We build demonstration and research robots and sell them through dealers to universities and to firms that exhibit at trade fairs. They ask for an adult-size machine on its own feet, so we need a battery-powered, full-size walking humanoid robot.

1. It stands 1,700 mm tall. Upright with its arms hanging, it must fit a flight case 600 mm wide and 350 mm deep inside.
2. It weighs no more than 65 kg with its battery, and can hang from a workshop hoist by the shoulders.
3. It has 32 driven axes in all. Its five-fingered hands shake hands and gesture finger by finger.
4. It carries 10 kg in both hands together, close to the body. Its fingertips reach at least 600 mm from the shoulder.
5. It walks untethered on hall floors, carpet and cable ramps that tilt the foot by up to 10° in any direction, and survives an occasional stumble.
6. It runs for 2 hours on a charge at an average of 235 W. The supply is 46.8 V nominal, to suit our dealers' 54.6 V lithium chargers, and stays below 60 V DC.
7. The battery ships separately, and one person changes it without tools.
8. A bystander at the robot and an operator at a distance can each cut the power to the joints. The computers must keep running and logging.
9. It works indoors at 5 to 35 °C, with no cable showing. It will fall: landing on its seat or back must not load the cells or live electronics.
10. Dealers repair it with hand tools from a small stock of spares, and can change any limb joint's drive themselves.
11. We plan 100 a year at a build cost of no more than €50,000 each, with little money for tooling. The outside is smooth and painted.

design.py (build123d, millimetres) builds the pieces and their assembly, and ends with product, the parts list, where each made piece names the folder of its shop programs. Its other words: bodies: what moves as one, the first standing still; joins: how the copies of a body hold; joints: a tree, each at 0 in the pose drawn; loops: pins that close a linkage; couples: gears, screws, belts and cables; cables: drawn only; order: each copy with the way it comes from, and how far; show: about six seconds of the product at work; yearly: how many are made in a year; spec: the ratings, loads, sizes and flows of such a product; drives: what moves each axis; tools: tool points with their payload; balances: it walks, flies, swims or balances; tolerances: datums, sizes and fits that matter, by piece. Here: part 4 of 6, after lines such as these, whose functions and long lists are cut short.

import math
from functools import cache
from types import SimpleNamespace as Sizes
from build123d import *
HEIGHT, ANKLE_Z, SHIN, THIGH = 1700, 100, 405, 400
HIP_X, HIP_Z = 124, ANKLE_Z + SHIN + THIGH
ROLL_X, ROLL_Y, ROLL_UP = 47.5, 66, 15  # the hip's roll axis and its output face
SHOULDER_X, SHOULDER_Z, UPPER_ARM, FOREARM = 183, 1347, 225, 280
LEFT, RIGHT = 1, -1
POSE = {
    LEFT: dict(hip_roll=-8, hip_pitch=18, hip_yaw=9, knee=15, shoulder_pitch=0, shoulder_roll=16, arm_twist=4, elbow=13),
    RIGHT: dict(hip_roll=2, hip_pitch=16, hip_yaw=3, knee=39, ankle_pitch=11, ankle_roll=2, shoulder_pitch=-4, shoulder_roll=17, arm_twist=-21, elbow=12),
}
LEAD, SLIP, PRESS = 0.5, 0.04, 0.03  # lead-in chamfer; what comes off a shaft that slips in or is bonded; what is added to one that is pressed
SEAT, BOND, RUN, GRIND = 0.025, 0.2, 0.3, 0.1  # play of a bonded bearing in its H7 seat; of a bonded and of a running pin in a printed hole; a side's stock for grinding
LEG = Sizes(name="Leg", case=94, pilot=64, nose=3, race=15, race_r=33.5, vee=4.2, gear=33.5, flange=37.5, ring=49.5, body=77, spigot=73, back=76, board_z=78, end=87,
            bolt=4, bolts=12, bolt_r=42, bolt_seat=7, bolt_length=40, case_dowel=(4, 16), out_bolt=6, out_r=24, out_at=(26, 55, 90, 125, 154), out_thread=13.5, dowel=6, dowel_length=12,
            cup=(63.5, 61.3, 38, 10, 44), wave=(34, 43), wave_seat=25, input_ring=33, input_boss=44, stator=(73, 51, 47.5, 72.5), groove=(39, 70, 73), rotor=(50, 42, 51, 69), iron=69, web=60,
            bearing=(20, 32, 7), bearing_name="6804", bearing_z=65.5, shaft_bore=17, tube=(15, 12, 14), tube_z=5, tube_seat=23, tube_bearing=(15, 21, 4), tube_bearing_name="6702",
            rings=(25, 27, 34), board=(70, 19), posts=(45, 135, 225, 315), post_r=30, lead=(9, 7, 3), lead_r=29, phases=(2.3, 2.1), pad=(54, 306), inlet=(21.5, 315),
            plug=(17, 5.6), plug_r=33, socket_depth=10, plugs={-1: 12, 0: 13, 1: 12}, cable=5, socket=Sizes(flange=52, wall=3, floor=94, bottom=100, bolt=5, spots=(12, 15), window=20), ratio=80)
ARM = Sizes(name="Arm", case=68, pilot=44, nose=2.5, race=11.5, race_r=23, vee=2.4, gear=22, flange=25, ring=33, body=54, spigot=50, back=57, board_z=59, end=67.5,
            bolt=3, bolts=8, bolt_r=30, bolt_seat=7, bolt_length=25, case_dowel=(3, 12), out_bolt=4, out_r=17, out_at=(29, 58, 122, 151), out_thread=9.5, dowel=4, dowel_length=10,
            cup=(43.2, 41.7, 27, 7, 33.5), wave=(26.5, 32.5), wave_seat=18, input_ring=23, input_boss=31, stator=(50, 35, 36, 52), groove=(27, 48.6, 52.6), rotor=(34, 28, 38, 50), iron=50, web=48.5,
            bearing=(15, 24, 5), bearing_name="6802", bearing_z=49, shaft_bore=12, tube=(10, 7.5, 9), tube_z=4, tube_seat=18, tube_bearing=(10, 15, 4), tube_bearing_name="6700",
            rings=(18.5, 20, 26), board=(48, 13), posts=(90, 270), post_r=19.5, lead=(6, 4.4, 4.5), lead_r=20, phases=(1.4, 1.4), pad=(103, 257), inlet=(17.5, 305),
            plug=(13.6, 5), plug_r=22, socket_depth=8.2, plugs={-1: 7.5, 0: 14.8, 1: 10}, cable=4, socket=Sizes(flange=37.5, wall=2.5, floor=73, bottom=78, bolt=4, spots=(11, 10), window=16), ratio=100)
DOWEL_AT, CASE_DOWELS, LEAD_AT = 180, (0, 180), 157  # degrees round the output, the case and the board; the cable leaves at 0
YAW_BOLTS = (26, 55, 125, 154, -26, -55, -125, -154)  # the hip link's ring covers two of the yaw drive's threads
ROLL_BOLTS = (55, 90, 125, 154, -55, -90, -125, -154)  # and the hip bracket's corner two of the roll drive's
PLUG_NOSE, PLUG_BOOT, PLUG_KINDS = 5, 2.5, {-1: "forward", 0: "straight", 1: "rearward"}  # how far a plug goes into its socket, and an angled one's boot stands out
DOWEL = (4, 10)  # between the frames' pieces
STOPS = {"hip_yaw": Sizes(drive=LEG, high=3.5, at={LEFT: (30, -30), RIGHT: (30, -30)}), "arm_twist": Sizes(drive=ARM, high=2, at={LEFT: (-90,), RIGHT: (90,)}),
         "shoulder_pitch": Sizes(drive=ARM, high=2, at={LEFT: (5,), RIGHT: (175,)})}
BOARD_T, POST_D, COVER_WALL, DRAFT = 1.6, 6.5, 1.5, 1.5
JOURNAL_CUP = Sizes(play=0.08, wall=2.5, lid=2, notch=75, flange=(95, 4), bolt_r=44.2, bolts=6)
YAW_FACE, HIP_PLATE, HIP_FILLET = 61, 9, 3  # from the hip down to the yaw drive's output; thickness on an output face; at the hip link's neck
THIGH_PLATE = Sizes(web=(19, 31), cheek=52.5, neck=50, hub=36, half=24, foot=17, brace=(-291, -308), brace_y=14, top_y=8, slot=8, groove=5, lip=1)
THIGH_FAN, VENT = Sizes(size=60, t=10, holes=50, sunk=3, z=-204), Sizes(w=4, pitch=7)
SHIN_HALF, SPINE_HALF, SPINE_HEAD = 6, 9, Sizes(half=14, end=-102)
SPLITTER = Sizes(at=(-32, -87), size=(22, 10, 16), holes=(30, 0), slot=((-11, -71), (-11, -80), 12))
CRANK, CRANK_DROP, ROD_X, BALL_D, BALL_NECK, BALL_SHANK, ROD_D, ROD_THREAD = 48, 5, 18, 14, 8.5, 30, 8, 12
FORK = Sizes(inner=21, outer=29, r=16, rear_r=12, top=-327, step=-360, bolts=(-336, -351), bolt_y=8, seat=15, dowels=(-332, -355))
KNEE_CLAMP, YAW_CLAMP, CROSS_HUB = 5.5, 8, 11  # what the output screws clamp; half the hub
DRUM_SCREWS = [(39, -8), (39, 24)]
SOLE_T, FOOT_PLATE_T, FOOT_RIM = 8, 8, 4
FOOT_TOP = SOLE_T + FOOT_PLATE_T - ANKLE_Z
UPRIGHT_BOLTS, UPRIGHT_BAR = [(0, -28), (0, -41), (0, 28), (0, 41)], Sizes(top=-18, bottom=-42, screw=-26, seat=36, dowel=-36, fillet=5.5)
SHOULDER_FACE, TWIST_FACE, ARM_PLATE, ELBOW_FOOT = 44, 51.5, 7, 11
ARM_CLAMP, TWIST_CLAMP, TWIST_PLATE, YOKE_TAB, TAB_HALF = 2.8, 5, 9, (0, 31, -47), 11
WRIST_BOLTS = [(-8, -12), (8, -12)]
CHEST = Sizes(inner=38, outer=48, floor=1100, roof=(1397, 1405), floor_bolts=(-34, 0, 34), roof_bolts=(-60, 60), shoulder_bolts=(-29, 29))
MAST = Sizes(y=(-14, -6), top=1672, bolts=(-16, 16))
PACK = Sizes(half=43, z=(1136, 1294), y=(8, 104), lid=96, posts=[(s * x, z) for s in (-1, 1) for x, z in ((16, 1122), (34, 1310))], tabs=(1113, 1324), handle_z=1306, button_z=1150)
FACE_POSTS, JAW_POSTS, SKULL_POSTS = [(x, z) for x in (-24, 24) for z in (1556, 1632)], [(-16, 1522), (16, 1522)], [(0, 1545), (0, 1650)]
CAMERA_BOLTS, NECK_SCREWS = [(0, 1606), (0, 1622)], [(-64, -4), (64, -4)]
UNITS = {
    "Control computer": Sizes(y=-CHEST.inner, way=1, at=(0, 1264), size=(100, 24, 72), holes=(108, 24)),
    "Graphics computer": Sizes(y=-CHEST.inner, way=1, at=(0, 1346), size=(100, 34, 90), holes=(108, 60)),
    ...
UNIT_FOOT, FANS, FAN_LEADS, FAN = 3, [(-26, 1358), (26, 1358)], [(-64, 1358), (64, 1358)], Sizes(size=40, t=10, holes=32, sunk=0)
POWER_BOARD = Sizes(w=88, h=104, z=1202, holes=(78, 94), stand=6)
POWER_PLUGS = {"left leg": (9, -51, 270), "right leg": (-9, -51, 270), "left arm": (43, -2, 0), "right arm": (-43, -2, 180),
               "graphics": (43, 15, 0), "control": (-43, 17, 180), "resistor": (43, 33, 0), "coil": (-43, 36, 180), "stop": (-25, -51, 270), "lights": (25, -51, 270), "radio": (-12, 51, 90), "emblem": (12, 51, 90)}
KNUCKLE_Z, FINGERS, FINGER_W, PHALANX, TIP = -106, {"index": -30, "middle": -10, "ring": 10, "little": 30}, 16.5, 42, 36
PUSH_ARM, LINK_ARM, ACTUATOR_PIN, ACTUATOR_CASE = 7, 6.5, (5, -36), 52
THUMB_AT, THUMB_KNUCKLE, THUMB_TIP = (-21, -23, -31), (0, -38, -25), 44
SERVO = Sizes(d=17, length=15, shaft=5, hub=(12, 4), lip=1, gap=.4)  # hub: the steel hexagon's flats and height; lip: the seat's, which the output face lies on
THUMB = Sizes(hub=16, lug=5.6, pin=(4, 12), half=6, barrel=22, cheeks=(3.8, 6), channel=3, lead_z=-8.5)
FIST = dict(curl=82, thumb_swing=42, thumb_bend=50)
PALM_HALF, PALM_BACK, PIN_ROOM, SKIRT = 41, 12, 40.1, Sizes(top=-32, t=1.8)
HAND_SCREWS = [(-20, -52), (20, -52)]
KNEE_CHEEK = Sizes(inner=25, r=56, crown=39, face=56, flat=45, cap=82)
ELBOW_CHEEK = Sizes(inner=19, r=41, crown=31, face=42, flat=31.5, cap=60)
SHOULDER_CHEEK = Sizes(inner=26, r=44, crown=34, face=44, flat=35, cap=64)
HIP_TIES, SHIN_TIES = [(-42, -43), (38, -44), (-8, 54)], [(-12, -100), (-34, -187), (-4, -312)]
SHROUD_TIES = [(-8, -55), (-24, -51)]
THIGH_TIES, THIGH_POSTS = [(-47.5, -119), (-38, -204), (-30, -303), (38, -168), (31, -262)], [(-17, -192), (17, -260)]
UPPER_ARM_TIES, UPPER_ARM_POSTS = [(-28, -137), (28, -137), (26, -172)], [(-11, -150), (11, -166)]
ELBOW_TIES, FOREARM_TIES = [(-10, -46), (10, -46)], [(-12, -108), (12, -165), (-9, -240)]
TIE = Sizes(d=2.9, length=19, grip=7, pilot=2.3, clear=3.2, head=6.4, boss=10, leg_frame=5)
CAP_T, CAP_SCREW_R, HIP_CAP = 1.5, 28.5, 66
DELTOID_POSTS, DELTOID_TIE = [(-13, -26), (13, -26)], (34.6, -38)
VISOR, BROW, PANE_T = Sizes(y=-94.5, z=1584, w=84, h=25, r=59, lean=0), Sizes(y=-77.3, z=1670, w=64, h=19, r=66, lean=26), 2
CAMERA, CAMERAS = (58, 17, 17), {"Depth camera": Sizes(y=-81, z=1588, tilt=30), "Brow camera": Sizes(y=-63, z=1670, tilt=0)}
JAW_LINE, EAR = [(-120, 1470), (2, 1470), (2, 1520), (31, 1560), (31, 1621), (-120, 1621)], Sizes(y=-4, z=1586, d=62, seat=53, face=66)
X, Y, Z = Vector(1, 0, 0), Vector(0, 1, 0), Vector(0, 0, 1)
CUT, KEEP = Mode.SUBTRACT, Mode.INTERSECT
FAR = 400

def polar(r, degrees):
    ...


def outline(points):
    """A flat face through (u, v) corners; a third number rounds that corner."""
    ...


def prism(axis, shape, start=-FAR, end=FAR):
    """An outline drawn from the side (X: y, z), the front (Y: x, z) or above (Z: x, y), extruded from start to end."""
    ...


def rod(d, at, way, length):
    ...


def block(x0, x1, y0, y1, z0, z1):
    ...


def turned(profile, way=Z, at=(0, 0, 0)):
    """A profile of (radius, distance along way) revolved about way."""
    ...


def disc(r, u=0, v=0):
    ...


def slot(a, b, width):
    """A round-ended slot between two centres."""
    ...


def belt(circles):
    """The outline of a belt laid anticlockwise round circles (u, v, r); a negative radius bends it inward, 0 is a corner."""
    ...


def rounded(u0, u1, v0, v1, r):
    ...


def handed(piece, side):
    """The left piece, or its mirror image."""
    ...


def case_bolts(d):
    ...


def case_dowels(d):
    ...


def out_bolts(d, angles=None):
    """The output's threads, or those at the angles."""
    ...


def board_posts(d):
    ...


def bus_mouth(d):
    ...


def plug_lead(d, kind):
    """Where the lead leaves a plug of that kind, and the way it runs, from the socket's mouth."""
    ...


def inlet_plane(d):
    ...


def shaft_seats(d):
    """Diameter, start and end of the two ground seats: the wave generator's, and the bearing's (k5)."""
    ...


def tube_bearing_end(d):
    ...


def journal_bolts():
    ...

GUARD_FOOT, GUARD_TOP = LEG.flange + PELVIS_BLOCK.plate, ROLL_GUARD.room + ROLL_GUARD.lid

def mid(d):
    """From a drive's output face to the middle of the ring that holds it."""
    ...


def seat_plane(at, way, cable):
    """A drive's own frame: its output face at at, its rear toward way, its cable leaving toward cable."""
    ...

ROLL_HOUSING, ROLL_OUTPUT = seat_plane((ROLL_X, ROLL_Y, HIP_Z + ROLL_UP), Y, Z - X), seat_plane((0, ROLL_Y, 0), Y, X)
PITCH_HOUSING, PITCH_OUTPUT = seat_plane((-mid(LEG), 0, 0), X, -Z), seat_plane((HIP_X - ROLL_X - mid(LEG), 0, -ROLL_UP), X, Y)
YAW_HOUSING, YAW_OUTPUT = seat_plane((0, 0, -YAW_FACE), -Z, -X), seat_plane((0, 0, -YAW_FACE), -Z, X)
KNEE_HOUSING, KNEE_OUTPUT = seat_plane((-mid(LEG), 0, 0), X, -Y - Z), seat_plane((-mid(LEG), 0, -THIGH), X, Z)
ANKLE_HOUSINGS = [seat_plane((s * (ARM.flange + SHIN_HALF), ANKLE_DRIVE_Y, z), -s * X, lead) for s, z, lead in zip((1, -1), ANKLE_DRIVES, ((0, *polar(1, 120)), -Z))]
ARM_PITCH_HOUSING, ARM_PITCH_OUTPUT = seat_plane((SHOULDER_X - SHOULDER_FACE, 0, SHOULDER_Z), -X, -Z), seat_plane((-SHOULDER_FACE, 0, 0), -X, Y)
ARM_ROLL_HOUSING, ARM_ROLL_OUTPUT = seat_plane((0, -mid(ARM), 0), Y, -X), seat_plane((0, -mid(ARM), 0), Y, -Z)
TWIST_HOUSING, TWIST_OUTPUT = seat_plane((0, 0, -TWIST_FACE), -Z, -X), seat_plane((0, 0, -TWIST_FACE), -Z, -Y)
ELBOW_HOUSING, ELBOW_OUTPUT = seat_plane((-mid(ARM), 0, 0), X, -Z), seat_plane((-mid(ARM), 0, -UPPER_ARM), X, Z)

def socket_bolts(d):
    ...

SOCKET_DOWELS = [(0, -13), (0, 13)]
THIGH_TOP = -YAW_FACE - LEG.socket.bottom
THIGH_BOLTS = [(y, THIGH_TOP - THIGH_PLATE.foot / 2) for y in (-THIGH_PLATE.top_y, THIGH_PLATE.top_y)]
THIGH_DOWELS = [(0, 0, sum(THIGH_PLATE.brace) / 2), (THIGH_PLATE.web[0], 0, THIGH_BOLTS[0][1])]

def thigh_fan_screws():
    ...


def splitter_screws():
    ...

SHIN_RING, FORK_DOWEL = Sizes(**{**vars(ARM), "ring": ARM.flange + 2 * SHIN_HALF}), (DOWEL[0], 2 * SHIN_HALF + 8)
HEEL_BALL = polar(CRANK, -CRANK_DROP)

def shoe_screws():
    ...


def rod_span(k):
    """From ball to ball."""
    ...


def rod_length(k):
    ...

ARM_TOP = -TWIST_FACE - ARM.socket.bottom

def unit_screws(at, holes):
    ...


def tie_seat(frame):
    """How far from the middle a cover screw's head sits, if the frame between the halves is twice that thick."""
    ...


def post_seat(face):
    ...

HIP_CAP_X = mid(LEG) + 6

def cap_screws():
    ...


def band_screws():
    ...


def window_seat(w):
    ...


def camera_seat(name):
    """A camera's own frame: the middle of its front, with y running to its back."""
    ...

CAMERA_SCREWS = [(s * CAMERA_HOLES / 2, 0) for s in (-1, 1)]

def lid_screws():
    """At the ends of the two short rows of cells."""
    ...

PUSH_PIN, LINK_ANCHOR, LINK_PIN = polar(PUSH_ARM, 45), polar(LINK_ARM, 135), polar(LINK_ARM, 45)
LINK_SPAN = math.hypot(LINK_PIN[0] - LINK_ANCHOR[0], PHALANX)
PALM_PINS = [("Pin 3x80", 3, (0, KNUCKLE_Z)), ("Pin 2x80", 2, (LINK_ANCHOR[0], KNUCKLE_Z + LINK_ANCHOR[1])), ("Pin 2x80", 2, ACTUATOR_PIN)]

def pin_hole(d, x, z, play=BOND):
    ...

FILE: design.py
def make_phalanx():
    w = FINGER_W / 2
    with BuildPart() as bone:
        add(prism(Y, belt([(*PUSH_PIN, 3.2), (0, 0, 4.2), (-5.5, -5, -2.4), (-4.5, -12, 3.5), (0, -PHALANX, 7.5)]), -w, w))
        add(prism(Z, rounded(-8.3, 8.6, -w - .05, w + .05, 3.5)), mode=KEEP)
        add([block(-FAR, FAR, -1.9, 1.9, -11, FAR), block(-6.2, 5.6, -1.9, 1.9, -PHALANX, 0), block(-FAR, FAR, -3.5, 3.5, -FAR, 11 - PHALANX)], mode=CUT)
        add([pin_hole(3, 0, 0, RUN), pin_hole(2, *PUSH_PIN), pin_hole(2.5, 0, -PHALANX)], mode=CUT)
    return bone.part


def make_fingertip():
    with BuildPart() as tip:
        add(prism(Y, belt([(7, -8.2, 0), (-7, -8.2, 0), (-1, 5.5 - TIP, 5.5)]), -7.5, 7.5))
        add(prism(X, belt([(7.6, 0, 0), (-7.6, 0, 0), (0, 6.5 - TIP, 6.6)])), mode=KEEP)
        add(prism(Y, belt([(*LINK_PIN, 2.7), (0, 0, 4.4), (-4.4, -9, 0), (5, -9, 0)]), -3.2, 3.2))
        add(prism(Y, [(-FAR, 2.6), (1.8, 2.6), (2.6, -2.5), (FAR, -2.5), (FAR, FAR), (-FAR, FAR)], -1, 1), mode=CUT)
        add(rod(12, (0, -1, 0), Y, 2) & block(-FAR, FAR, -FAR, FAR, -4, FAR), mode=CUT)
        add([pin_hole(2.5, 0, 0, RUN), pin_hole(2, *LINK_PIN)], mode=CUT)
    return tip.part


def make_finger_link():
    with BuildPart() as link:
        with BuildSketch():
            add([slot((0, 0), (LINK_SPAN, 0), 2.8), disc(2.4), disc(2.4, LINK_SPAN)])
            with Locations((0, 0), (LINK_SPAN, 0)):
                Circle(1.1, mode=CUT)
        extrude(amount=1.5)
    return link.part


def make_actuator_case():
    """The eye is at the origin; the rod leaves along -z."""
    with BuildPart() as case:
        add([turned([(0, 4), (5.5, 4), (5.5, ACTUATOR_CASE), (1.8, ACTUATOR_CASE), (1.8, ACTUATOR_CASE - 22), (0, ACTUATOR_CASE - 22)], -Z), prism(Y, slot((0, 0), (0, -5), 6), -2, 2)])
        add(rod(2.06, (0, -5, 0), Y, 10), mode=CUT)
    return case.part


def make_actuator_rod():
    """The eye is at the origin; the rod runs up along z."""
    with BuildPart() as spindle:
        add([rod(3.5, (0, 0, 5), Z, 29.5), prism(Y, slot((0, 0), (0, 4), 4.6), -1.7, 1.7)])
        add(rod(2.06, (0, -5, 0), Y, 10), mode=CUT)
    return spindle.part


def make_servo_case():
    """The output face is z = 0; the shaft leaves along -z, and the lead from a notch toward +x."""
    s = SERVO
    with BuildPart() as case:
        revolve(Plane.XZ * outline([(s.shaft / 2 + .05, 0), (s.d / 2 - .3, 0), (s.d / 2, .3), (s.d / 2, s.length), (0, s.length), (0, 6.1), (4.05, 6.1), (4.05, 3.9), (s.shaft / 2 + .05, 3.9)]), Axis.Z)
        add(block(s.d / 2 - 1.5, FAR, -1.5, 1.5, 0, 4), mode=CUT)
    return case.part


HUB_Z = -SERVO.lip - SERVO.gap


def servo_hub(play=0.0):
    flats, high = SERVO.hub
    return prism(Z, [polar((flats + play) / math.sqrt(3), 60 * k) for k in range(6)], HUB_Z - high, HUB_Z)


def servo_seat():
    """The bore that a servo slides down until its face lies on the lip, which its hub passes."""
    r, lip = (SERVO.d + BOND) / 2, SERVO.hub[0] / math.sqrt(3) + .4
    return turned([(0, -SERVO.lip), (lip, -SERVO.lip), (lip, 0), (r, 0), (r, 3 * SERVO.length), (0, 3 * SERVO.length)])


def make_servo_output():
    with BuildPart() as output:
        add([rod(8, (0, 0, 4), Z, 2), rod(SERVO.shaft, (0, 0, HUB_Z), Z, 4 - HUB_Z), servo_hub()])
    return output.part


THUMB_SLOPE = math.degrees(math.atan2(THUMB_KNUCKLE[2], -THUMB_KNUCKLE[1]))
THUMB_CHANNEL = [Vector(7, 7, THUMB.lead_z), Vector(3, -3, THUMB.lead_z), Vector(3, *THUMB_KNUCKLE[1:])]  # from the hub's back to the bend servo
BEND_SERVO = Plane((THUMB.half - SERVO.lip, 0, 0), x_dir=THUMB_CHANNEL[1] - THUMB_CHANNEL[2], z_dir=-X)

def make_thumb_base(side):
    """It turns between the swing servo's hub and a steel pin in the palm's lug."""
    t, (_, y, z) = THUMB, THUMB_KNUCKLE
    with BuildPart() as base:
        add([rod(SERVO.d, (0, 0, HUB_Z), -Z, t.hub + HUB_Z), rod(t.barrel, (t.half, y, z), -X, 2 * t.half)])
        add(prism(X, belt([(-5, -7.6, 6), (y, z, 9.5)]), -t.half, t.half))
        add([servo_hub(BOND), Pos(THUMB_KNUCKLE) * (BEND_SERVO * servo_seat()), rod(t.pin[0] + RUN, (0, 0, -t.hub), Z, t.pin[1] - t.lug)], mode=CUT)
        for a, b in zip(THUMB_CHANNEL, THUMB_CHANNEL[1:]):
            add(rod(t.channel, a - (b - a).normalized() * .6, b - a, (b - a).length + 1.2), mode=CUT)
    return handed(base.part, side)


def make_thumb_tip(side):
    """From its knuckle along -y. A fork: one cheek sits on the bend servo's hub, the other runs on its case."""
    t, gap = THUMB, THUMB.half + SERVO.gap
    ring, hub, r = -gap - t.cheeks[0], gap + t.cheeks[1], t.barrel / 2
    with BuildPart() as tip:
        add(prism(X, belt([(0, 0, r), (7 - THUMB_TIP, 0, 7)]), ring, hub))
        add(prism(Z, [(ring, r + 1), (ring, -16, 12), (-7, -THUMB_TIP - 1, 7), (8, -THUMB_TIP - 1, 7), (hub, -16, 12), (hub, r + 1)]), mode=KEEP)
        add([block(-gap, gap, -r - .6, FAR, -FAR, FAR), BEND_SERVO * servo_hub(BOND), rod(SERVO.d + RUN, (0, 0, 0), -X, FAR)], mode=CUT)
    return handed(tip.part, side)


# ======== Where the links stand
def hinge(at, axis, degrees):
    """The move from a link's frame to the next one's, which lies at the joint."""
    return Pos(at) * Location((0, 0, 0), tuple(axis), degrees)


def level_foot(shin):
    """Ankle pitch and roll that lay the sole flat."""
    up = (shin.inverse() * Pos(Z) * Pos(shin.position)).position
    return dict(ankle_pitch=math.degrees(math.atan2(up.Y, up.Z)), ankle_roll=-math.degrees(math.asin(up.X)))


# Each main axis: the link that carries it, the link that it moves, its place on the first, its direction and its range from straight.
# The controller keeps the limbs off the trunk and each other, and allows the ankle its full roll only within 30 degrees of pitch
AXES = {
    "hip_roll": ("trunk", "hip bracket", (ROLL_X, 0, HIP_Z + ROLL_UP), -Y, (-15, 45)),
    "hip_pitch": ("hip bracket", "hip", (HIP_X - ROLL_X, 0, -ROLL_UP), -X, (-30, 120)),
    "hip_yaw": ("hip", "thigh", (0, 0, 0), Z, (-45, 45)),
    "knee": ("thigh", "shin", (0, 0, -THIGH), X, (-15, 135)),
    "ankle_pitch": ("shin", "cross", (0, 0, -SHIN), -X, (-39, 39)),
    "ankle_roll": ("cross", "foot", (0, 0, 0), -Y, (-15, 15)),
    "shoulder_pitch": ("trunk", "shoulder", (SHOULDER_X, 0, SHOULDER_Z), -X, (-160, 170)),
    "shoulder_roll": ("shoulder", "deltoid", (0, 0, 0), -Y, (-22, 140)),
    "arm_twist": ("deltoid", "upper arm", (0, 0, 0), Z, (-150, 150)),
    "elbow": ("upper arm", "forearm", (0, 0, -UPPER_ARM), -X, (-15, 131)),
}


def frames(pose, trunk):
    """The frame of every link of one side, as if it were the left."""
    at = {"trunk": trunk}
    for name, (on, moves, place, axis, _) in AXES.items():
        if name not in pose:
            pose.update(level_foot(at[on]))
        at[moves] = at[on] * hinge(place, axis, pose[name])
    return at


TRUNK = Pos(0, 0, ANKLE_Z - frames(POSE[LEFT], Location())["foot"].position.Z)
FRAME = {side: frames(pose, TRUNK) for side, pose in POSE.items()}


# ======== The layout. Each function below places the copies of one part of the robot and gives its steps of assembly.
COPIES, BODIES, JOINS, JOINTS, LOOPS, COUPLES, DRIVES, CABLES, TOOLS = {}, {"trunk": []}, [], [], [], [], [], [], []
SIDE = {LEFT: "left", RIGHT: "right"}


class Link:
    """A frame that belongs to a body. On the right side, whatever is given in it is mirrored."""

    def __init__(self, body, frame, side=LEFT):
        self.body, self.frame, self.side = body, frame, side

    def point(self, p):
        q = (self.frame * Pos(Vector(p))).position
        return [round(v, 4) for v in (q.X * self.side, q.Y, q.Z)]

    def way(self, v):
        q = (self.frame * Pos(Vector(v).normalized())).position - self.frame.position
        return [round(v, 6) for v in (q.X * self.side, q.Y, q.Z)]

    def axis(self, v):
        return [u * self.side for u in self.way(v)]

    def place(self, plane=Plane.XY, keep_x=False):
        """A mirrored place keeps the piece's z, and its y or, for a piece that is symmetric about its xz plane, its x."""
        p = Plane(self.frame * plane.location)
        flip = lambda v: Vector(v.X * self.side, v.Y, v.Z)
        return Plane(flip(p.origin), x_dir=flip(p.x_dir) * (1 if keep_x else self.side), z_dir=flip(p.z_dir)).location

    def on(self, plane, body=None):
        return Link(body or self.body, self.place(plane, True))

    def next(self, body, move):
        return Link(body, self.frame * move, self.side)

    def put(self, piece, plane=Plane.XY, keep_x=False):
        COPIES.setdefault(piece, []).append(self.place(plane, keep_x))
        BODIES.setdefault(self.body, []).append(name := f"{piece}-{len(COPIES[piece])}")
        return name

    def own(self, piece, plane=Plane.XY):
        """Puts the left or the right one of a pair."""
        return self.put(f"{SIDE[self.side].title()} {piece}", plane)

    def step(self, way, travel, *names):
        return {"put": list(names), "from": self.way(way), "travel": travel}

    def screws(self, piece, spots, way, travel=70):
        """Screws whose heads sit at the spots; they come in from way."""
        return self.step(way, travel, *(self.put(piece, Plane(p, z_dir=way)) for p in spots))

    def group(self, name, steps, way, travel):
        return [{"group": name, "steps": steps}, self.step(way, travel, "@" + name)]


def first(*names):
    return {"put": list(names)}


def joined(a, b, how):
    JOINS.append([a, b, how])
    return a


def link(side, name):
    return Link(name if name == "trunk" else f"{SIDE[side]} {name}", FRAME[side][name], side)


def joint(name, kind, on, moves, at, axis, reach=None, drawn=0):
    """at and axis lie in the frame of on; the range counts from straight, and drawn is where the joint stands."""
    entry = {"name": name, "type": kind, "on": on.body, "moves": moves.body, "at": on.point(at), "axis": on.way(axis) if kind == "slide" else on.axis(axis)}
    JOINTS.append({**entry, "range": [round(v - drawn, 2) for v in reach]} if reach else entry)
    return name


def axis_name(side, axis):
    return f"{SIDE[side]} {axis.replace('_', ' ')}"


for side in SIDE:
    for axis, (on, moves, at, way, reach) in AXES.items():
        joint(axis_name(side, axis), "hinge", link(side, on), link(side, moves), at, way, reach, POSE[side][axis])

# Rated and peak torque in N m, and speed in degrees a second. For every planned move the drivers limit a drive to its gear's repeated peak, or to its axis's figure if that is less.
# Only the reflex that catches a stumble may go on to the peak, for 0.1 s. The gear bears 10,000 bends at its momentary torque, 500 such events at full speed; the driver counts them.
#   Leg drive   gear 82 rated, 178 repeated peak, 332 momentary, 5600 rpm; motor x ratio x 0.8 gives 83 and 333, at 18 and 74 kPa of shear in its air gap; its back-EMF at 5600 rpm is 39 V
#               Output bearing: 67 mm pitch circle, 6 mm rollers, 22 kN static, which is 737 N m of tilt, 2.2 times the peak. Ten M6 on the output hold 390 N m (10.9) or 540 (12.9) by friction, eight 430 (12.9)
#   Arm drive   gear 51 lasting, 70 repeated peak, 143 momentary, 7300 rpm; the motor gives 36 and 108; 44 V at 5670 rpm. Output bearing: 46 mm pitch circle, 3.5 mm rollers
#               Eight M4 on the output hold 120 N m by friction, and so do eight M3 on the case; its two dowels take 250 more
# Both ankle drives share both axes: together they pitch the foot at 1:1, opposed they roll it at ROD_X : CRANK. Each figure holds with the other axis unloaded, and each drive is listed under one axis
RATING = {"hip_roll": (82, 200, 340), "hip_pitch": (82, 330, 420), "hip_yaw": (60, 100, 340), "knee": (82, 330, 420), "ankle_pitch": (70, 160, 340), "ankle_roll": (26, 60, 340),
          "shoulder_pitch": (35, 80, 340), "shoulder_roll": (35, 80, 340), "arm_twist": (35, 40, 340), "elbow": (35, 60, 340)}
PLUG_KIND = {"hip_roll": 0, "hip_yaw": 1, "shoulder_pitch": 0, "arm_twist": 1}  # the other drives' plugs are angled toward the output
SOCKETS = {}


def plug_in(on, d, kind, seat, socket, hemmed=False):
    """A plug that is hemmed in comes down beside its socket before it is pushed home."""
    plug = joined(on.put(f"{d.name} {PLUG_KINDS[kind]} plug", seat), socket, "press")
    if hemmed:
        return {"put": [plug], "path": [[v * length for v in on.way(way)] for way, length in ((seat.x_dir, 11), (seat.z_dir, 40))]}
    return on.step(seat.x_dir, 10, plug)


def drive(d, side, axis, holder, housing_at, driven, output_at, turns=None):
    """One joint drive: built and run in on the bench, then slid into its ring and bolted through the gear unit."""
    name = axis_name(side, axis)
    turns = turns or name
    case, out, spin = holder.on(housing_at), driven.on(output_at), holder.on(housing_at, f"{name} rotor")
    part = lambda on, piece, z=0: on.put(f"{d.name} {piece}", Plane.XY.offset(z))
    housing, board, shaft, flange = part(case, "housing"), part(case, "driver board", d.board_z), part(spin, "rotor shaft"), part(out, "output ring")
    stator, rotor = joined(part(case, "stator"), housing, "glue"), joined(part(spin, "rotor"), shaft, "glue")
    wave, flex = joined(part(spin, "wave generator"), shaft, "press"), part(out, "flexspline")
    rings = bearing(d.bearing_name, Plane.XY.offset(d.bearing_z), case, housing, spin, shaft)
    tube = joined(part(out, "cable tube"), flange, "glue")
    support = bearing(d.tube_bearing_name, Plane.XY.offset(tube_bearing_end(d) - d.tube_bearing[2]), spin, shaft, out, tube, "glue")
    seal = joined(part(spin, "tube seal", shaft_seats(d)[0][1] + LEAD), shaft, "press")
    cup, foot = {"knee": ("Knee journal", d.ring), "hip_roll": ("Roll guard", GUARD_FOOT)}.get(axis, (None, 0))
    cover, mouth, kind = case.put(cup or f"{d.name} drive cover"), bus_mouth(d), PLUG_KIND.get(axis, -1)
    socket, spline, race = joined(case.put(f"{d.name} bus socket", mouth), board, "solder"), part(case, "circular spline"), part(case, "bearing ring")
    pins = dowels(case, housing, [(*p, (d.gear + d.flange) / 2) for p in case_dowels(d)], -Z, d.case_dowel)
    head, pad = joined(part(case, "encoder head"), board, "solder"), joined(part(case, "thermal pad"), housing, "glue")
    dowel = joined(out.put(f"Dowel {d.dowel}x{d.dowel_length}", Plane((*polar(d.out_r, DOWEL_AT), 1 - d.dowel_length / 2))), flange, "press")
    grommet = joined(case.put("Leg lead grommet" if d is LEG else "Lead grommet", Plane((*polar(d.lead_r, LEAD_AT), d.back))), housing, "press")
    steps = [first(housing), pins, case.step(Z, 20, grommet), case.step(-Z, 50, *rings), case.step(-Z, 50, stator),
             *case.group(f"{name} rotor", [first(shaft), case.step(Z, 50, rotor), case.step(-Z, 40, *support), case.step(-Z, 20, seal)], -Z, 60),
             case.step(-Z, 40, race, spline, flange, flex, wave), case.step(-Z, 90, tube),
             case.step(Z, 20, joined(part(spin, "rotor encoder ring"), shaft, "glue")), case.step(Z, 20, joined(part(out, "output encoder ring"), tube, "glue")),
             case.step(Z, 20, pad), *case.group(f"{name} board", [first(board), case.step(-Z, 20, head), case.step(Z, 20, socket)], Z, 20), case.step(-Z, 20, dowel)]
    if stop := STOPS.get(axis):
        steps.append(case.step(-Z, 20, *(joined(case.put("Dowel {}x{}".format(*DOWEL), Plane((*polar(d.bolt_r, a), d.nose - stop.high))), race, "glue") for a in stop.at[side])))
    if not axis.startswith("ankle"):  # no lead passes through an ankle drive
        steps.append(case.step(Z, 20, joined(case.put(f"{d.name} lead anchor", inlet_plane(d)), board, "glue")))
    if cup:
        steps.append(case.screws("Screw M2.5x6", [(*p, d.board_z + BOARD_T) for p in board_posts(d)], Z, 20))
        closing = [case.step(Z, 50, cover), case.screws("Screw M3x10", [(*p, foot + JOURNAL_CUP.flange[1]) for p in journal_bolts()], Z, 50)]
    else:
        steps, closing = [*steps, case.step(Z, 30, cover), case.screws("Screw M2.5x10", [(*p, d.end - 2.7) for p in board_posts(d)], Z, 20)], []
    main = next(j for j in JOINTS if j["name"] == turns)
    JOINTS.append({"name": f"{name} rotor", "type": "hinge", "on": case.body, "moves": spin.body, "at": case.point((0, 0, d.bearing_z)), "axis": main["axis"]})
    COUPLES.append({"follows": f"{name} rotor", "drive": turns, "ratio": -d.ratio if main["on"] == case.body else d.ratio, "between": [wave, flex], "unit": True})
    DRIVES.append({"joint": name, "by": [stator, rotor], **dict(zip(("rated", "peak", "speed"), RATING[axis])), "brake": False})
    SOCKETS[name] = Sizes(d=d, case=case, cover=cover, lead=(mouth.origin + plug_lead(d, kind)[0], plug_lead(d, kind)[1]))
    return [*case.group(f"{name} drive", steps, -Z, 90), case.screws(f"Screw M{d.bolt}x{d.bolt_length}", [(*p, d.bolt_seat) for p in case_bolts(d)], -Z, 50), *closing, plug_in(case, d, kind, mouth, socket, axis == "hip_pitch")]


def output_screws(d, on, seat, piece, clamp, angles=None):
    return on.on(seat).screws(piece, [(*p, -clamp) for p in out_bolts(d, angles)], -Z, 22)


def dowels(on, host, spots, way, size=DOWEL):
    """Presses dowels into the host from way; the spots are their middles."""
    return on.step(way, 30, *(joined(on.put("Dowel {}x{}".format(*size), Plane(Vector(p) - way * size[1] / 2, z_dir=way)), host, "press") for p in spots))


def bearing(name, plane, outer, seat, inner, shaft, fit="press"):
    return [joined(outer.put(f"Bearing {name} outer ring", plane), seat, "glue"), joined(inner.put(f"Bearing {name} inner ring", plane), shaft, fit)]


def cover_pair(on, name, ties, frame=0, posts=(), shared=False):
    """The inner half, the screws that hold it to the frame, the outer half, and the screws that draw the two together."""
    inner, outer = (on.put(f"{half.title()} {name}", keep_x=True) if shared else on.own(f"{half} {name}") for half in ("inner", "outer"))
    steps = [on.step(-X, 70, inner), *([on.screws(posts[0], [(-post_seat(posts[1]), y, z) for y, z in posts[2]], -X)] if posts else []),
             on.step(X, 70, outer), on.screws("Tapping screw 2.9x19", [(-tie_seat(frame), y, z) for y, z in ties], -X)]
    return steps, {-1: inner, 1: outer}


def caps(on, piece, halves, face, z):
    return [on.step(s * X, 20, joined(on.put(piece, Plane((s * (face - CAP_T), 0, z), z_dir=s * X)), half, "glue")) for s, half in halves.items()]


def solved(miss, low, high):
    """Where miss() changes its sign."""
    for _ in range(40):
        middle = (low + high) / 2
        low, high = (middle, high) if (miss(middle) > 0) == (miss(low) > 0) else (low, middle)
    return low


def ankle_rod(side, k):
    """Drive, crank and rod k: 0 the upper one, on the outer side; 1 the lower one."""
    shin, foot, s, seat, axis = link(side, "shin"), link(side, "foot"), 1 - 2 * k, ANKLE_HOUSINGS[k], ("ankle_pitch", "ankle_roll")[k]
    name, heel_at = f"{SIDE[side]} {('upper', 'lower')[k]}", Vector(s * ROD_X, *HEEL_BALL)
    heel = (shin.frame.inverse() * foot.frame * Pos(heel_at)).position
    tip = lambda angle: Vector(s * ROD_X, seat.origin.Y, seat.origin.Z) + Vector(0, *polar(CRANK, angle))
    angle = solved(lambda a: (tip(a) - heel).length - rod_span(k), -60, 45)
    crank, push = shin.next(f"{name} crank", Location()), shin.next(f"{name} rod", Location())
    output, down = seat_plane(seat.origin, seat.z_dir, (0, *polar(1, angle))), (heel - tip(angle)).normalized()
    joint(crank.body, "hinge", shin, crank, seat.origin, X)
    # The rod tilts and leans up to 60 degrees on its stud, but turns only 20 degrees about its own length
    JOINTS.append({"name": push.body, "type": "ball", "on": crank.body, "moves": push.body, "at": shin.point(tip(angle)), "axis": shin.way(down), "range": {"tilt": [-60, 60], "lean": [-60, 60], "turn": [-20, 20]}})
    LOOPS.append({"between": [push.body, foot.body], "type": "ball", "at": foot.point(heel_at), "axis": foot.way(X)})
    motor = drive(ARM, side, axis, shin, seat, crank, output, crank.body)
    DRIVES[-1]["with"] = axis_name(side, ("ankle_roll", "ankle_pitch")[k])
    across = (X + (shin.frame.inverse() * foot.frame * Pos(X)).position - (shin.frame.inverse() * foot.frame).position).normalized()
    along = lambda start, way, by=0.0: Plane(start + way * by, x_dir=across - way * across.dot(way), z_dir=way)
    ends = ((tip(angle), down, crank.put("Ball stud", Plane(tip(angle), z_dir=s * X))), (heel, -down, foot.put("Ball stud", Plane(heel_at, z_dir=-s * X))))
    steps = [first(push.put(f"{('Long', 'Short')[k]} ankle rod", along(tip(angle), down, (rod_span(k) - rod_length(k)) / 2)))]
    for at, way, stud in ends:
        steps += [shin.step(-way, 20, push.put("Nut M8", along(at, way, BALL_SHANK))), shin.step(-way, 20, push.put("Ball eye", along(at, way)), stud)]
    return motor, [*foot.group(push.body, steps, s * X, 40), shin.step(s * X, 30, crank.put("Crank", output, True)), output_screws(ARM, crank, output, "Screw M4x10", ARM_CLAMP)]


def ankle(side):
    """Foot, cross and fork."""
    shin, cross, foot = (link(side, name) for name in ("shin", "cross", "foot"))
    hub, bottom, bar = cross.put("Ankle cross"), FOOT_TOP - FOOT_PLATE_T, UPRIGHT_BAR
    steps, fork = [first(hub)], {}
    for s, piece in ((-1, "Front upright"), (1, "Rear upright")):
        upright, turn = foot.put(piece), Plane.XY.rotated((0, 0, 90 - 90 * s))
        bush = joined(foot.put("Ankle bush", Plane((0, s * FORK.inner, 0), z_dir=s * Y)), upright, "press")
        steps += foot.group(f"{SIDE[side]} {piece.lower()}", [first(upright), foot.step(-s * Y, 20, bush), *([dowels(foot, upright, [(0, 0, bar.dowel)], Y)] if s < 0 else [])], s * Y, 30)
        arm_of_fork = shin.put("Ankle cheek", turn, True)
        bush = joined(shin.put("Ankle bush", Plane((s * FORK.inner, 0, -SHIN), z_dir=s * X)), arm_of_fork, "press")
        fork[s] = shin.group(f"{SIDE[side]} ankle cheek {s}", [first(arm_of_fork), shin.step(-s * X, 20, bush)], s * X, 40)
    plate = foot.put("Foot plate")
    steps += [foot.screws("Screw M6x50", [(0, bar.seat, bar.screw)], Y), foot.step(-Z, 30, plate), foot.screws("Countersunk screw M5x16", [(*p, bottom + .2) for p in UPRIGHT_BOLTS], -Z, 30), foot.step(-Z, 20, joined(foot.put("Sole"), plate, "glue"))]
    shoe = [foot.step(-Y, 200, foot.put("Shoe upper")), foot.step(-Y, 100, foot.put("Toe cap")), foot.step(Y, 60, foot.put("Heel cap")), foot.screws("Tapping screw 2.9x13", [(*p, bottom + 3) for p in shoe_screws()], -Z, 30)]
    bolts = [shin.screws("Screw M5x30", [(s * FORK.seat, s * side * FORK.bolt_y, z) for z in FORK.bolts], s * X, 50) for s in (1, -1)]
    return [*fork[1], *shin.group(foot.body, steps, -X, 60), *fork[-1], *bolts], shoe


HIP_COUPLER, SHOULDER_COUPLER = Plane((0, ROLL_Y - HIP_PLATE - 6.5, 0), x_dir=Z, z_dir=-Y), Plane((0, -mid(ARM) - ARM_PLATE - ARM.plug[1] / 2 - .05, -9.9), x_dir=X, z_dir=-Z)


def leg(side):
    trunk, bracket, hip, thigh, shin = (link(side, name) for name in ("trunk", "hip bracket", "hip", "thigh", "shin"))
    roll = drive(LEG, side, "hip_roll", trunk, ROLL_HOUSING, bracket, ROLL_OUTPUT)
    guard = SOCKETS[axis_name(side, "hip_roll")]
    roll.append(guard.case.step(Z, 20, joined(guard.case.put("Bumper", Plane.XY.offset(GUARD_TOP)), guard.cover, "glue")))
    (upper, upper_rod), (lower, lower_rod), (foot, shoe) = ankle_rod(side, 0), ankle_rod(side, 1), ankle(side)
    plate, splitter = shin.own("shin plate"), Plane((SHIN_HALF, *SPLITTER.at), x_dir=Z, z_dir=X)
    steps = [first(plate), dowels(shin, plate, [(0, 0, z) for z in FORK.dowels], X, FORK_DOWEL), shin.step(X, 30, shin.put("Ankle splitter", splitter)),
             shin.screws("Screw M3x10", [(SHIN_HALF + UNIT_FOOT, *p) for p in splitter_screws()], X, 30), *upper, *lower, *drive(LEG, side, "knee", shin, KNEE_HOUSING, thigh, KNEE_OUTPUT), *foot, *upper_rod, *lower_rod, *shoe]
    steps += [*cover_pair(shin, "knee shroud", SHROUD_TIES, TIE.leg_frame)[0], *cover_pair(shin, "shin cover", SHIN_TIES, TIE.leg_frame)[0]]
    outer, p, socket = thigh.put("Outer thigh plate", keep_x=True), THIGH_PLATE, thigh.on(YAW_HOUSING)
    rings = bearing("6805", Plane((p.cheek - p.lip, 0, -THIGH), z_dir=-X), thigh, outer, thigh.next(shin.body, Location()), SOCKETS[axis_name(side, "knee")].cover)
    inner = thigh.own("inner thigh plate")
    pinned = [first(inner), dowels(thigh, inner, THIGH_DOWELS, X), dowels(thigh, inner, [(*q, THIGH_TOP) for q in SOCKET_DOWELS], Z)]
    steps += [*thigh.group(f"{SIDE[side]} inner thigh plate", pinned, -X, 90), output_screws(LEG, thigh, KNEE_OUTPUT, "Button screw M6x16", KNEE_CLAMP),
              *thigh.group(f"{SIDE[side]} outer thigh plate", [first(outer), thigh.step(-X, 20, *rings)], X, 60),
              thigh.screws("Screw M5x30", [(-20, y, sum(p.brace) / 2) for y in (-p.brace_y, p.brace_y)], -X, 50), thigh.screws("Screw M5x16", [(p.web[1] - 5, y, z) for y, z in THIGH_BOLTS], X, 30),
              thigh.step(Y, 30, thigh.put("Thigh fan", standing((0, THIGH_FAN.z), p.half, 1))), from_behind(thigh, "Screw M3x14", p.half + THIGH_FAN.t - THIGH_FAN.sunk, thigh_fan_screws()),
              thigh.step(-Y, 40, joined(thigh.put("Knee liner", Plane((0, 0, -THIGH))), inner, "glue")), thigh.step(Z, 30, socket.put("Thigh socket")), socket.screws("Screw M5x16", [(*q, LEG.socket.floor) for q in socket_bolts(LEG)], -Z),
              *drive(LEG, side, "hip_yaw", thigh, YAW_HOUSING, hip, YAW_OUTPUT), hip.step(Z, 30, hip.own("hip link")), output_screws(LEG, hip, YAW_OUTPUT, "Screw M6x20", YAW_CLAMP, YAW_BOLTS),
              *drive(LEG, side, "hip_pitch", hip, PITCH_HOUSING, bracket, PITCH_OUTPUT)]
    covers, halves = cover_pair(thigh, "thigh cover", THIGH_TIES, posts=("Screw M4x10", p.web[1], THIGH_POSTS))
    steps += [*covers, *caps(thigh, "Knee cap", halves, KNEE_CHEEK.face, -THIGH)]
    covers, halves = cover_pair(hip, "hip cover", HIP_TIES, TIE.leg_frame)
    steps += [*covers, *caps(hip, "Hip cap", {1: halves[1]}, HIP_CAP_X, 0), bracket.step(-X, 40, bracket.own("hip bracket")), output_screws(LEG, bracket, PITCH_OUTPUT, "Screw M6x20", HIP_PLATE)]
    return roll, [*trunk.group(f"{SIDE[side]} leg", steps, -Y, 200), output_screws(LEG, bracket, ROLL_OUTPUT, "Screw M6x20", HIP_PLATE, ROLL_BOLTS),
                  bracket.step(-X, 40, bracket.own("hip drum")), bracket.screws("Screw M3x10", [(PITCH_OUTPUT.origin.X - HIP_PLATE - 2.6, y, z - ROLL_UP) for y, z in DRUM_SCREWS], -X, 20),
                  bracket.step(-Z, 45, bracket.put("Hip coupler", HIP_COUPLER))]


def curl(at, degrees):
    return hinge((at[0], 0, at[1]), Y, degrees)


def across(at, y):
    """The place of a pin that lies across the hand."""
    return Plane((at[0], y, at[1]), z_dir=Y)


def finger(palm, name, y):
    name, angle, root = f"{SIDE[palm.side]} {name}", FIST["curl"], palm.next(palm.body, Pos(0, y, KNUCKLE_Z))
    spot = lambda frame, p: (frame * Pos(p[0], 0, p[1])).position
    knuckle, anchor, pivot = curl((0, 0), angle), Vector(LINK_ANCHOR[0], 0, LINK_ANCHOR[1]), Vector(ACTUATOR_PIN[0], 0, ACTUATOR_PIN[1] - KNUCKLE_Z)
    bend = solved(lambda a: (spot(knuckle * curl((0, -PHALANX), a), LINK_PIN) - anchor).length - LINK_SPAN, 0, 120)
    middle = knuckle * curl((0, -PHALANX), bend)
    push, pull = spot(knuckle, PUSH_PIN), spot(middle, LINK_PIN)
    up = (pivot - push).normalized()
    bone, tip = root.next(f"{name} phalanx", knuckle), root.next(f"{name} tip", middle)
    bar, case, spindle = (root.next(f"{name} {body}", Location()) for body in ("link", "actuator", "spindle"))
    joint(name, "hinge", root, bone, (0, 0, 0), Y, (0, 90), angle)
    joint(tip.body, "hinge", bone, tip, (0, 0, -PHALANX), Y)
    joint(bar.body, "hinge", root, bar, anchor, Y)
    joint(case.body, "hinge", root, case, pivot, Y)
    joint(spindle.body, "slide", case, spindle, push, -up, (-11, 2))
    LOOPS.extend({"between": [a.body, b.body], "at": root.point(p), "axis": root.way(Y)} for a, b, p in ((bar, tip, pull), (spindle, bone, push)))
    first_bone, last_bone = bone.put("Phalanx", keep_x=True), tip.put("Fingertip", keep_x=True)
    motor = [on.put(piece, Plane(p, x_dir=Y.cross(up), z_dir=up)) for on, piece, p in ((case, "Finger actuator", pivot), (spindle, "Finger spindle", push))]
    DRIVES.append({"joint": name, "by": motor, "rated": .5, "peak": .75, "speed": 90, "brake": True})  # no brake: the lead screw locks itself
    steps = [first(last_bone), root.step(anchor - pull, 20, bar.put("Finger link", Plane(anchor - Y * .75, x_dir=pull - anchor, z_dir=Y), True)),
             root.step(Y, 20, joined(tip.put("Pin 2x6", across(LINK_PIN, -3)), last_bone, "glue")), root.step(anchor - pull, 70, first_bone),
             root.step(Y, 30, joined(bone.put("Pin 2.5x16", across((0, -PHALANX), -8)), first_bone, "glue")), root.step(up + X, 20, *motor),
             root.step(Y, 30, joined(bone.put("Pin 2x16", across(PUSH_PIN, -8)), first_bone, "glue"))]
    return palm.group(name, steps, -Z, 90)


def servo(name, on, moves, plane, seat, driven, reach, drawn, at, axis):
    """A thumb's gear servo: its case is bonded in the seat, and its hexagon hub in what it turns."""
    joint(name, "hinge", on, moves, at, axis, reach, drawn)
    unit = [joined(on.put("Thumb servo", Plane(Pos(at) * plane.location), True), seat, "glue"), joined(moves.put("Thumb servo output", plane, True), driven, "glue")]
    DRIVES.append({"joint": name, "by": unit, "rated": .4, "peak": .7, "speed": 90, "brake": True})  # no brake: the worm locks itself
    return unit


def hand(side):
    palm, name = link(side, "forearm").next(f"{SIDE[side]} forearm", Pos(0, 0, -FOREARM)), f"{SIDE[side]} thumb"
    frame, steps = palm.own("palm"), []
    for digit, y in FINGERS.items():
        steps += finger(palm, digit, y)
    steps += [palm.step(Y, 90, palm.put(piece, across(at, -40))) for piece, _, at in PALM_PINS]
    base = palm.next(f"{name} base", hinge(THUMB_AT, -Z, FIST["thumb_swing"]))
    tip = base.next(f"{name} tip", hinge(THUMB_KNUCKLE, X, FIST["thumb_bend"] - THUMB_SLOPE))
    root, end = base.own("thumb base"), tip.own("thumb tip")
    swing = servo(f"{name} swing", palm, base, Plane.XY, frame, root, (0, 90), FIST["thumb_swing"], THUMB_AT, -Z)
    bend = servo(f"{name} bend", base, tip, BEND_SERVO, root, end, (0, 60), FIST["thumb_bend"], THUMB_KNUCKLE, X)
    thumb = base.group(name, [first(root), tip.step(-Y, 40, end), base.step(-X, 30, *bend)], -Y, 40)
    pivot = joined(palm.put("Pin 4x12", Plane(Vector(THUMB_AT) - Z * (THUMB.hub + SERVO.gap + THUMB.lug))), frame, "glue")
    TOOLS.append({"on": frame, "at": palm.point((-25, 0, KNUCKLE_Z + 15)), "payload_kg": 5})  # half of the robot's 10 kg
    steps = [first(frame), *thumb, palm.step(Z, 50, *swing), palm.step(-Z, 20, pivot), *steps, palm.step(X, 20, joined(palm.put("Hand controller", keep_x=True), frame, "glue"))]
    return [*palm.group(f"{SIDE[side]} hand", steps, -Z, 40), palm.screws("Screw M4x12", [(8, y, z) for y, z in WRIST_BOLTS], X, 30),
            palm.step(X, 30, palm.put("Hand cover", keep_x=True)), palm.screws("Tapping screw 2.9x9.5", [(PALM_BACK + 2.5, y, z) for y, z in HAND_SCREWS], X, 20)]


def arm(side):
    trunk, shoulder, deltoid, upper, fore = (link(side, name) for name in ("trunk", "shoulder", "deltoid", "upper arm", "forearm"))
    pitch = trunk.group(f"{SIDE[side]} shoulder plate", [first(trunk.put("Shoulder plate", keep_x=True)), *drive(ARM, side, "shoulder_pitch", trunk, ARM_PITCH_HOUSING, shoulder, ARM_PITCH_OUTPUT)], Y, 60)
    socket, c, bracket = upper.on(TWIST_HOUSING), SHOULDER_CHEEK, upper.own("elbow bracket")
    pinned = [first(bracket), dowels(upper, bracket, [(*q, ARM_TOP) for q in SOCKET_DOWELS], Z)]
    steps = [first(fore.own("forearm plate")), *drive(ARM, side, "elbow", fore, ELBOW_HOUSING, upper, ELBOW_OUTPUT), *cover_pair(fore, "elbow cover", ELBOW_TIES, 4, shared=True)[0], *hand(side),
             *cover_pair(fore, "forearm cover", FOREARM_TIES, 4)[0], *upper.group(f"{SIDE[side]} elbow bracket", pinned, -X, 60), output_screws(ARM, upper, ELBOW_OUTPUT, "Screw M4x10", ARM_CLAMP),
             upper.step(-Y, 40, joined(upper.put("Elbow liner", Plane((0, 0, -UPPER_ARM))), bracket, "glue")),
             upper.step(Z, 30, socket.put("Arm socket")), socket.screws("Screw M4x16", [(*q, ARM.socket.floor) for q in socket_bolts(ARM)], -Z), *drive(ARM, side, "arm_twist", upper, TWIST_HOUSING, deltoid, TWIST_OUTPUT)]
    covers, halves = cover_pair(upper, "upper arm cover", UPPER_ARM_TIES, posts=("Button screw M3x10", mid(ARM) + ARM_PLATE, UPPER_ARM_POSTS))
    steps += [*covers, *caps(upper, "Elbow cap", halves, ELBOW_CHEEK.face, -UPPER_ARM), deltoid.step(Z, 30, deltoid.put("Yoke")), output_screws(ARM, deltoid, TWIST_OUTPUT, "Screw M4x12", TWIST_CLAMP)]
    steps = [shoulder.step(X, 30, shoulder.put("Shoulder link", Plane((0, 0, 0), x_dir=Y, z_dir=X), True)), output_screws(ARM, shoulder, ARM_PITCH_OUTPUT, "Screw M4x12", TWIST_CLAMP),
             *drive(ARM, side, "shoulder_roll", shoulder, ARM_ROLL_HOUSING, deltoid, ARM_ROLL_OUTPUT),
             shoulder.step(Y, 70, shoulder.own("shoulder band")), shoulder.screws("Screw M3x10", [(x, 6.4, z) for x, z in band_screws()], Y, 40),
             *deltoid.group(f"{SIDE[side]} arm", steps, -Y, 120), output_screws(ARM, deltoid, ARM_ROLL_OUTPUT, "Screw M4x10", ARM_CLAMP), deltoid.step(-Y, 20, deltoid.put("Shoulder coupler", SHOULDER_COUPLER)),
             deltoid.step(-Y, 60, deltoid.own("front shoulder cover")), deltoid.screws("Button screw M3x10", [(x, -post_seat(mid(ARM) + ARM_PLATE), z) for x, z in DELTOID_POSTS], -Y, 30),
             deltoid.step(Y, 60, deltoid.own("back shoulder cover")), deltoid.screws("Button screw M3x8", [(YOKE_TAB[0], post_seat(YOKE_TAB[1]), YOKE_TAB[2])], Y, 30),
             deltoid.screws("Tapping screw 2.9x19", [(DELTOID_TIE[0], tie_seat(0), DELTOID_TIE[1])], Y)]
    for s in (-1, 1):
        steps += [deltoid.step(s * Y, 20, deltoid.put("Shoulder cap", Plane((0, s * (c.face - CAP_T), 0), x_dir=X, z_dir=s * Y))), deltoid.screws("Tapping screw 2.2x6.5", [(x, s * c.face, z) for x, z in cap_screws()], s * Y, 20)]
    return pitch, steps


def standing(at, y, way):
    """The place of what stands on a plate across the chest."""
    return Plane((at[0], y, at[1]), x_dir=X * -way, z_dir=Y * way)


def unit(on, name):
    u = UNITS[name]
    return [on.step(u.way * Y, 40, on.put(name, standing(u.at, u.y, u.way))), on.screws("Screw M3x10", [(x, u.y + u.way * UNIT_FOOT, z) for x, z in unit_screws(u.at, u.holes)], u.way * Y, 50)]


def from_behind(on, piece, y, spots, travel=30):
    return on.screws(piece, [(x, y, z) for x, z in spots], Y, travel)

def head(on):
    bracket, (front, back) = on.put("Camera bracket"), MAST.y
    cameras = [first(bracket)]
    for name in CAMERAS:
        seat = on.on(camera_seat(name))
        cameras += [seat.step(-Y, 30, seat.put(name)), from_behind(seat, "Screw M3x8", CAMERA[1] + 4, CAMERA_SCREWS, 12)]
    face, jaw = on.put("Face"), on.put("Jaw")
    return [*on.group("jaw", [first(jaw), *(on.step(s * X, 30, joined(on.put("Ear", Plane((s * EAR.seat, EAR.y, EAR.z), z_dir=s * X)), jaw, "glue")) for s in (-1, 1))], -Y, 150),
            *on.group("cameras", cameras, -Y, 90), from_behind(on, "Tapping screw 2.9x19", back, CAMERA_BOLTS),
            *on.group("face", [first(face), *(on.step(-window_seat(w).y_dir, 30, joined(on.put(lens, window_seat(w)), face, "glue")) for lens, w in (("Visor", VISOR), ("Brow window", BROW)))], -Y, 90),
            from_behind(on, "Tapping screw 2.9x19", back, FACE_POSTS + JAW_POSTS), on.step(Y, 130, on.put("Skull")), from_behind(on, "Screw M4x10", post_seat(back), SKULL_POSTS, 90)]


def battery(on):
    case, cells, retainer, button = on.put("Battery case"), on.put("Cell block"), on.put("Cell retainer"), standing((0, PACK.button_z), PACK.y[1], 1)
    lid = [first(on.put("Battery lid")), on.step(Y, 30, on.put("Power button", button)), on.step(-Y, 20, on.put("Power button nut", button))]
    steps = [first(case), on.step(Y, 100, joined(on.put("Pack plug"), case, "glue")), on.step(Y, 100, joined(cells, case, "glue")),
             *on.group("cell retainer", [first(retainer), on.step(-Y, 20, joined(on.put("Cell pad"), retainer, "glue")), on.step(Y, 30, joined(on.put("Pack guard"), retainer, "glue"))], Y, 30),
             *on.group("battery lid", lid, Y, 60), from_behind(on, "Tapping screw 2.9x13", PACK.lid + 4, lid_screws())]
    return [*on.group("battery", steps, Y, 130), from_behind(on, "Thumb screw", PACK.y[1], PACK.posts)]


def power_mouth(name):
    """Where a socket stands at the power board's edge."""
    x, z, way = POWER_PLUGS[name]
    return Plane((x, -CHEST.outer - POWER_BOARD.stand - BOARD_T, POWER_BOARD.z + z), x_dir=(polar(1, way)[0], 0, polar(1, way)[1]), z_dir=-Y)
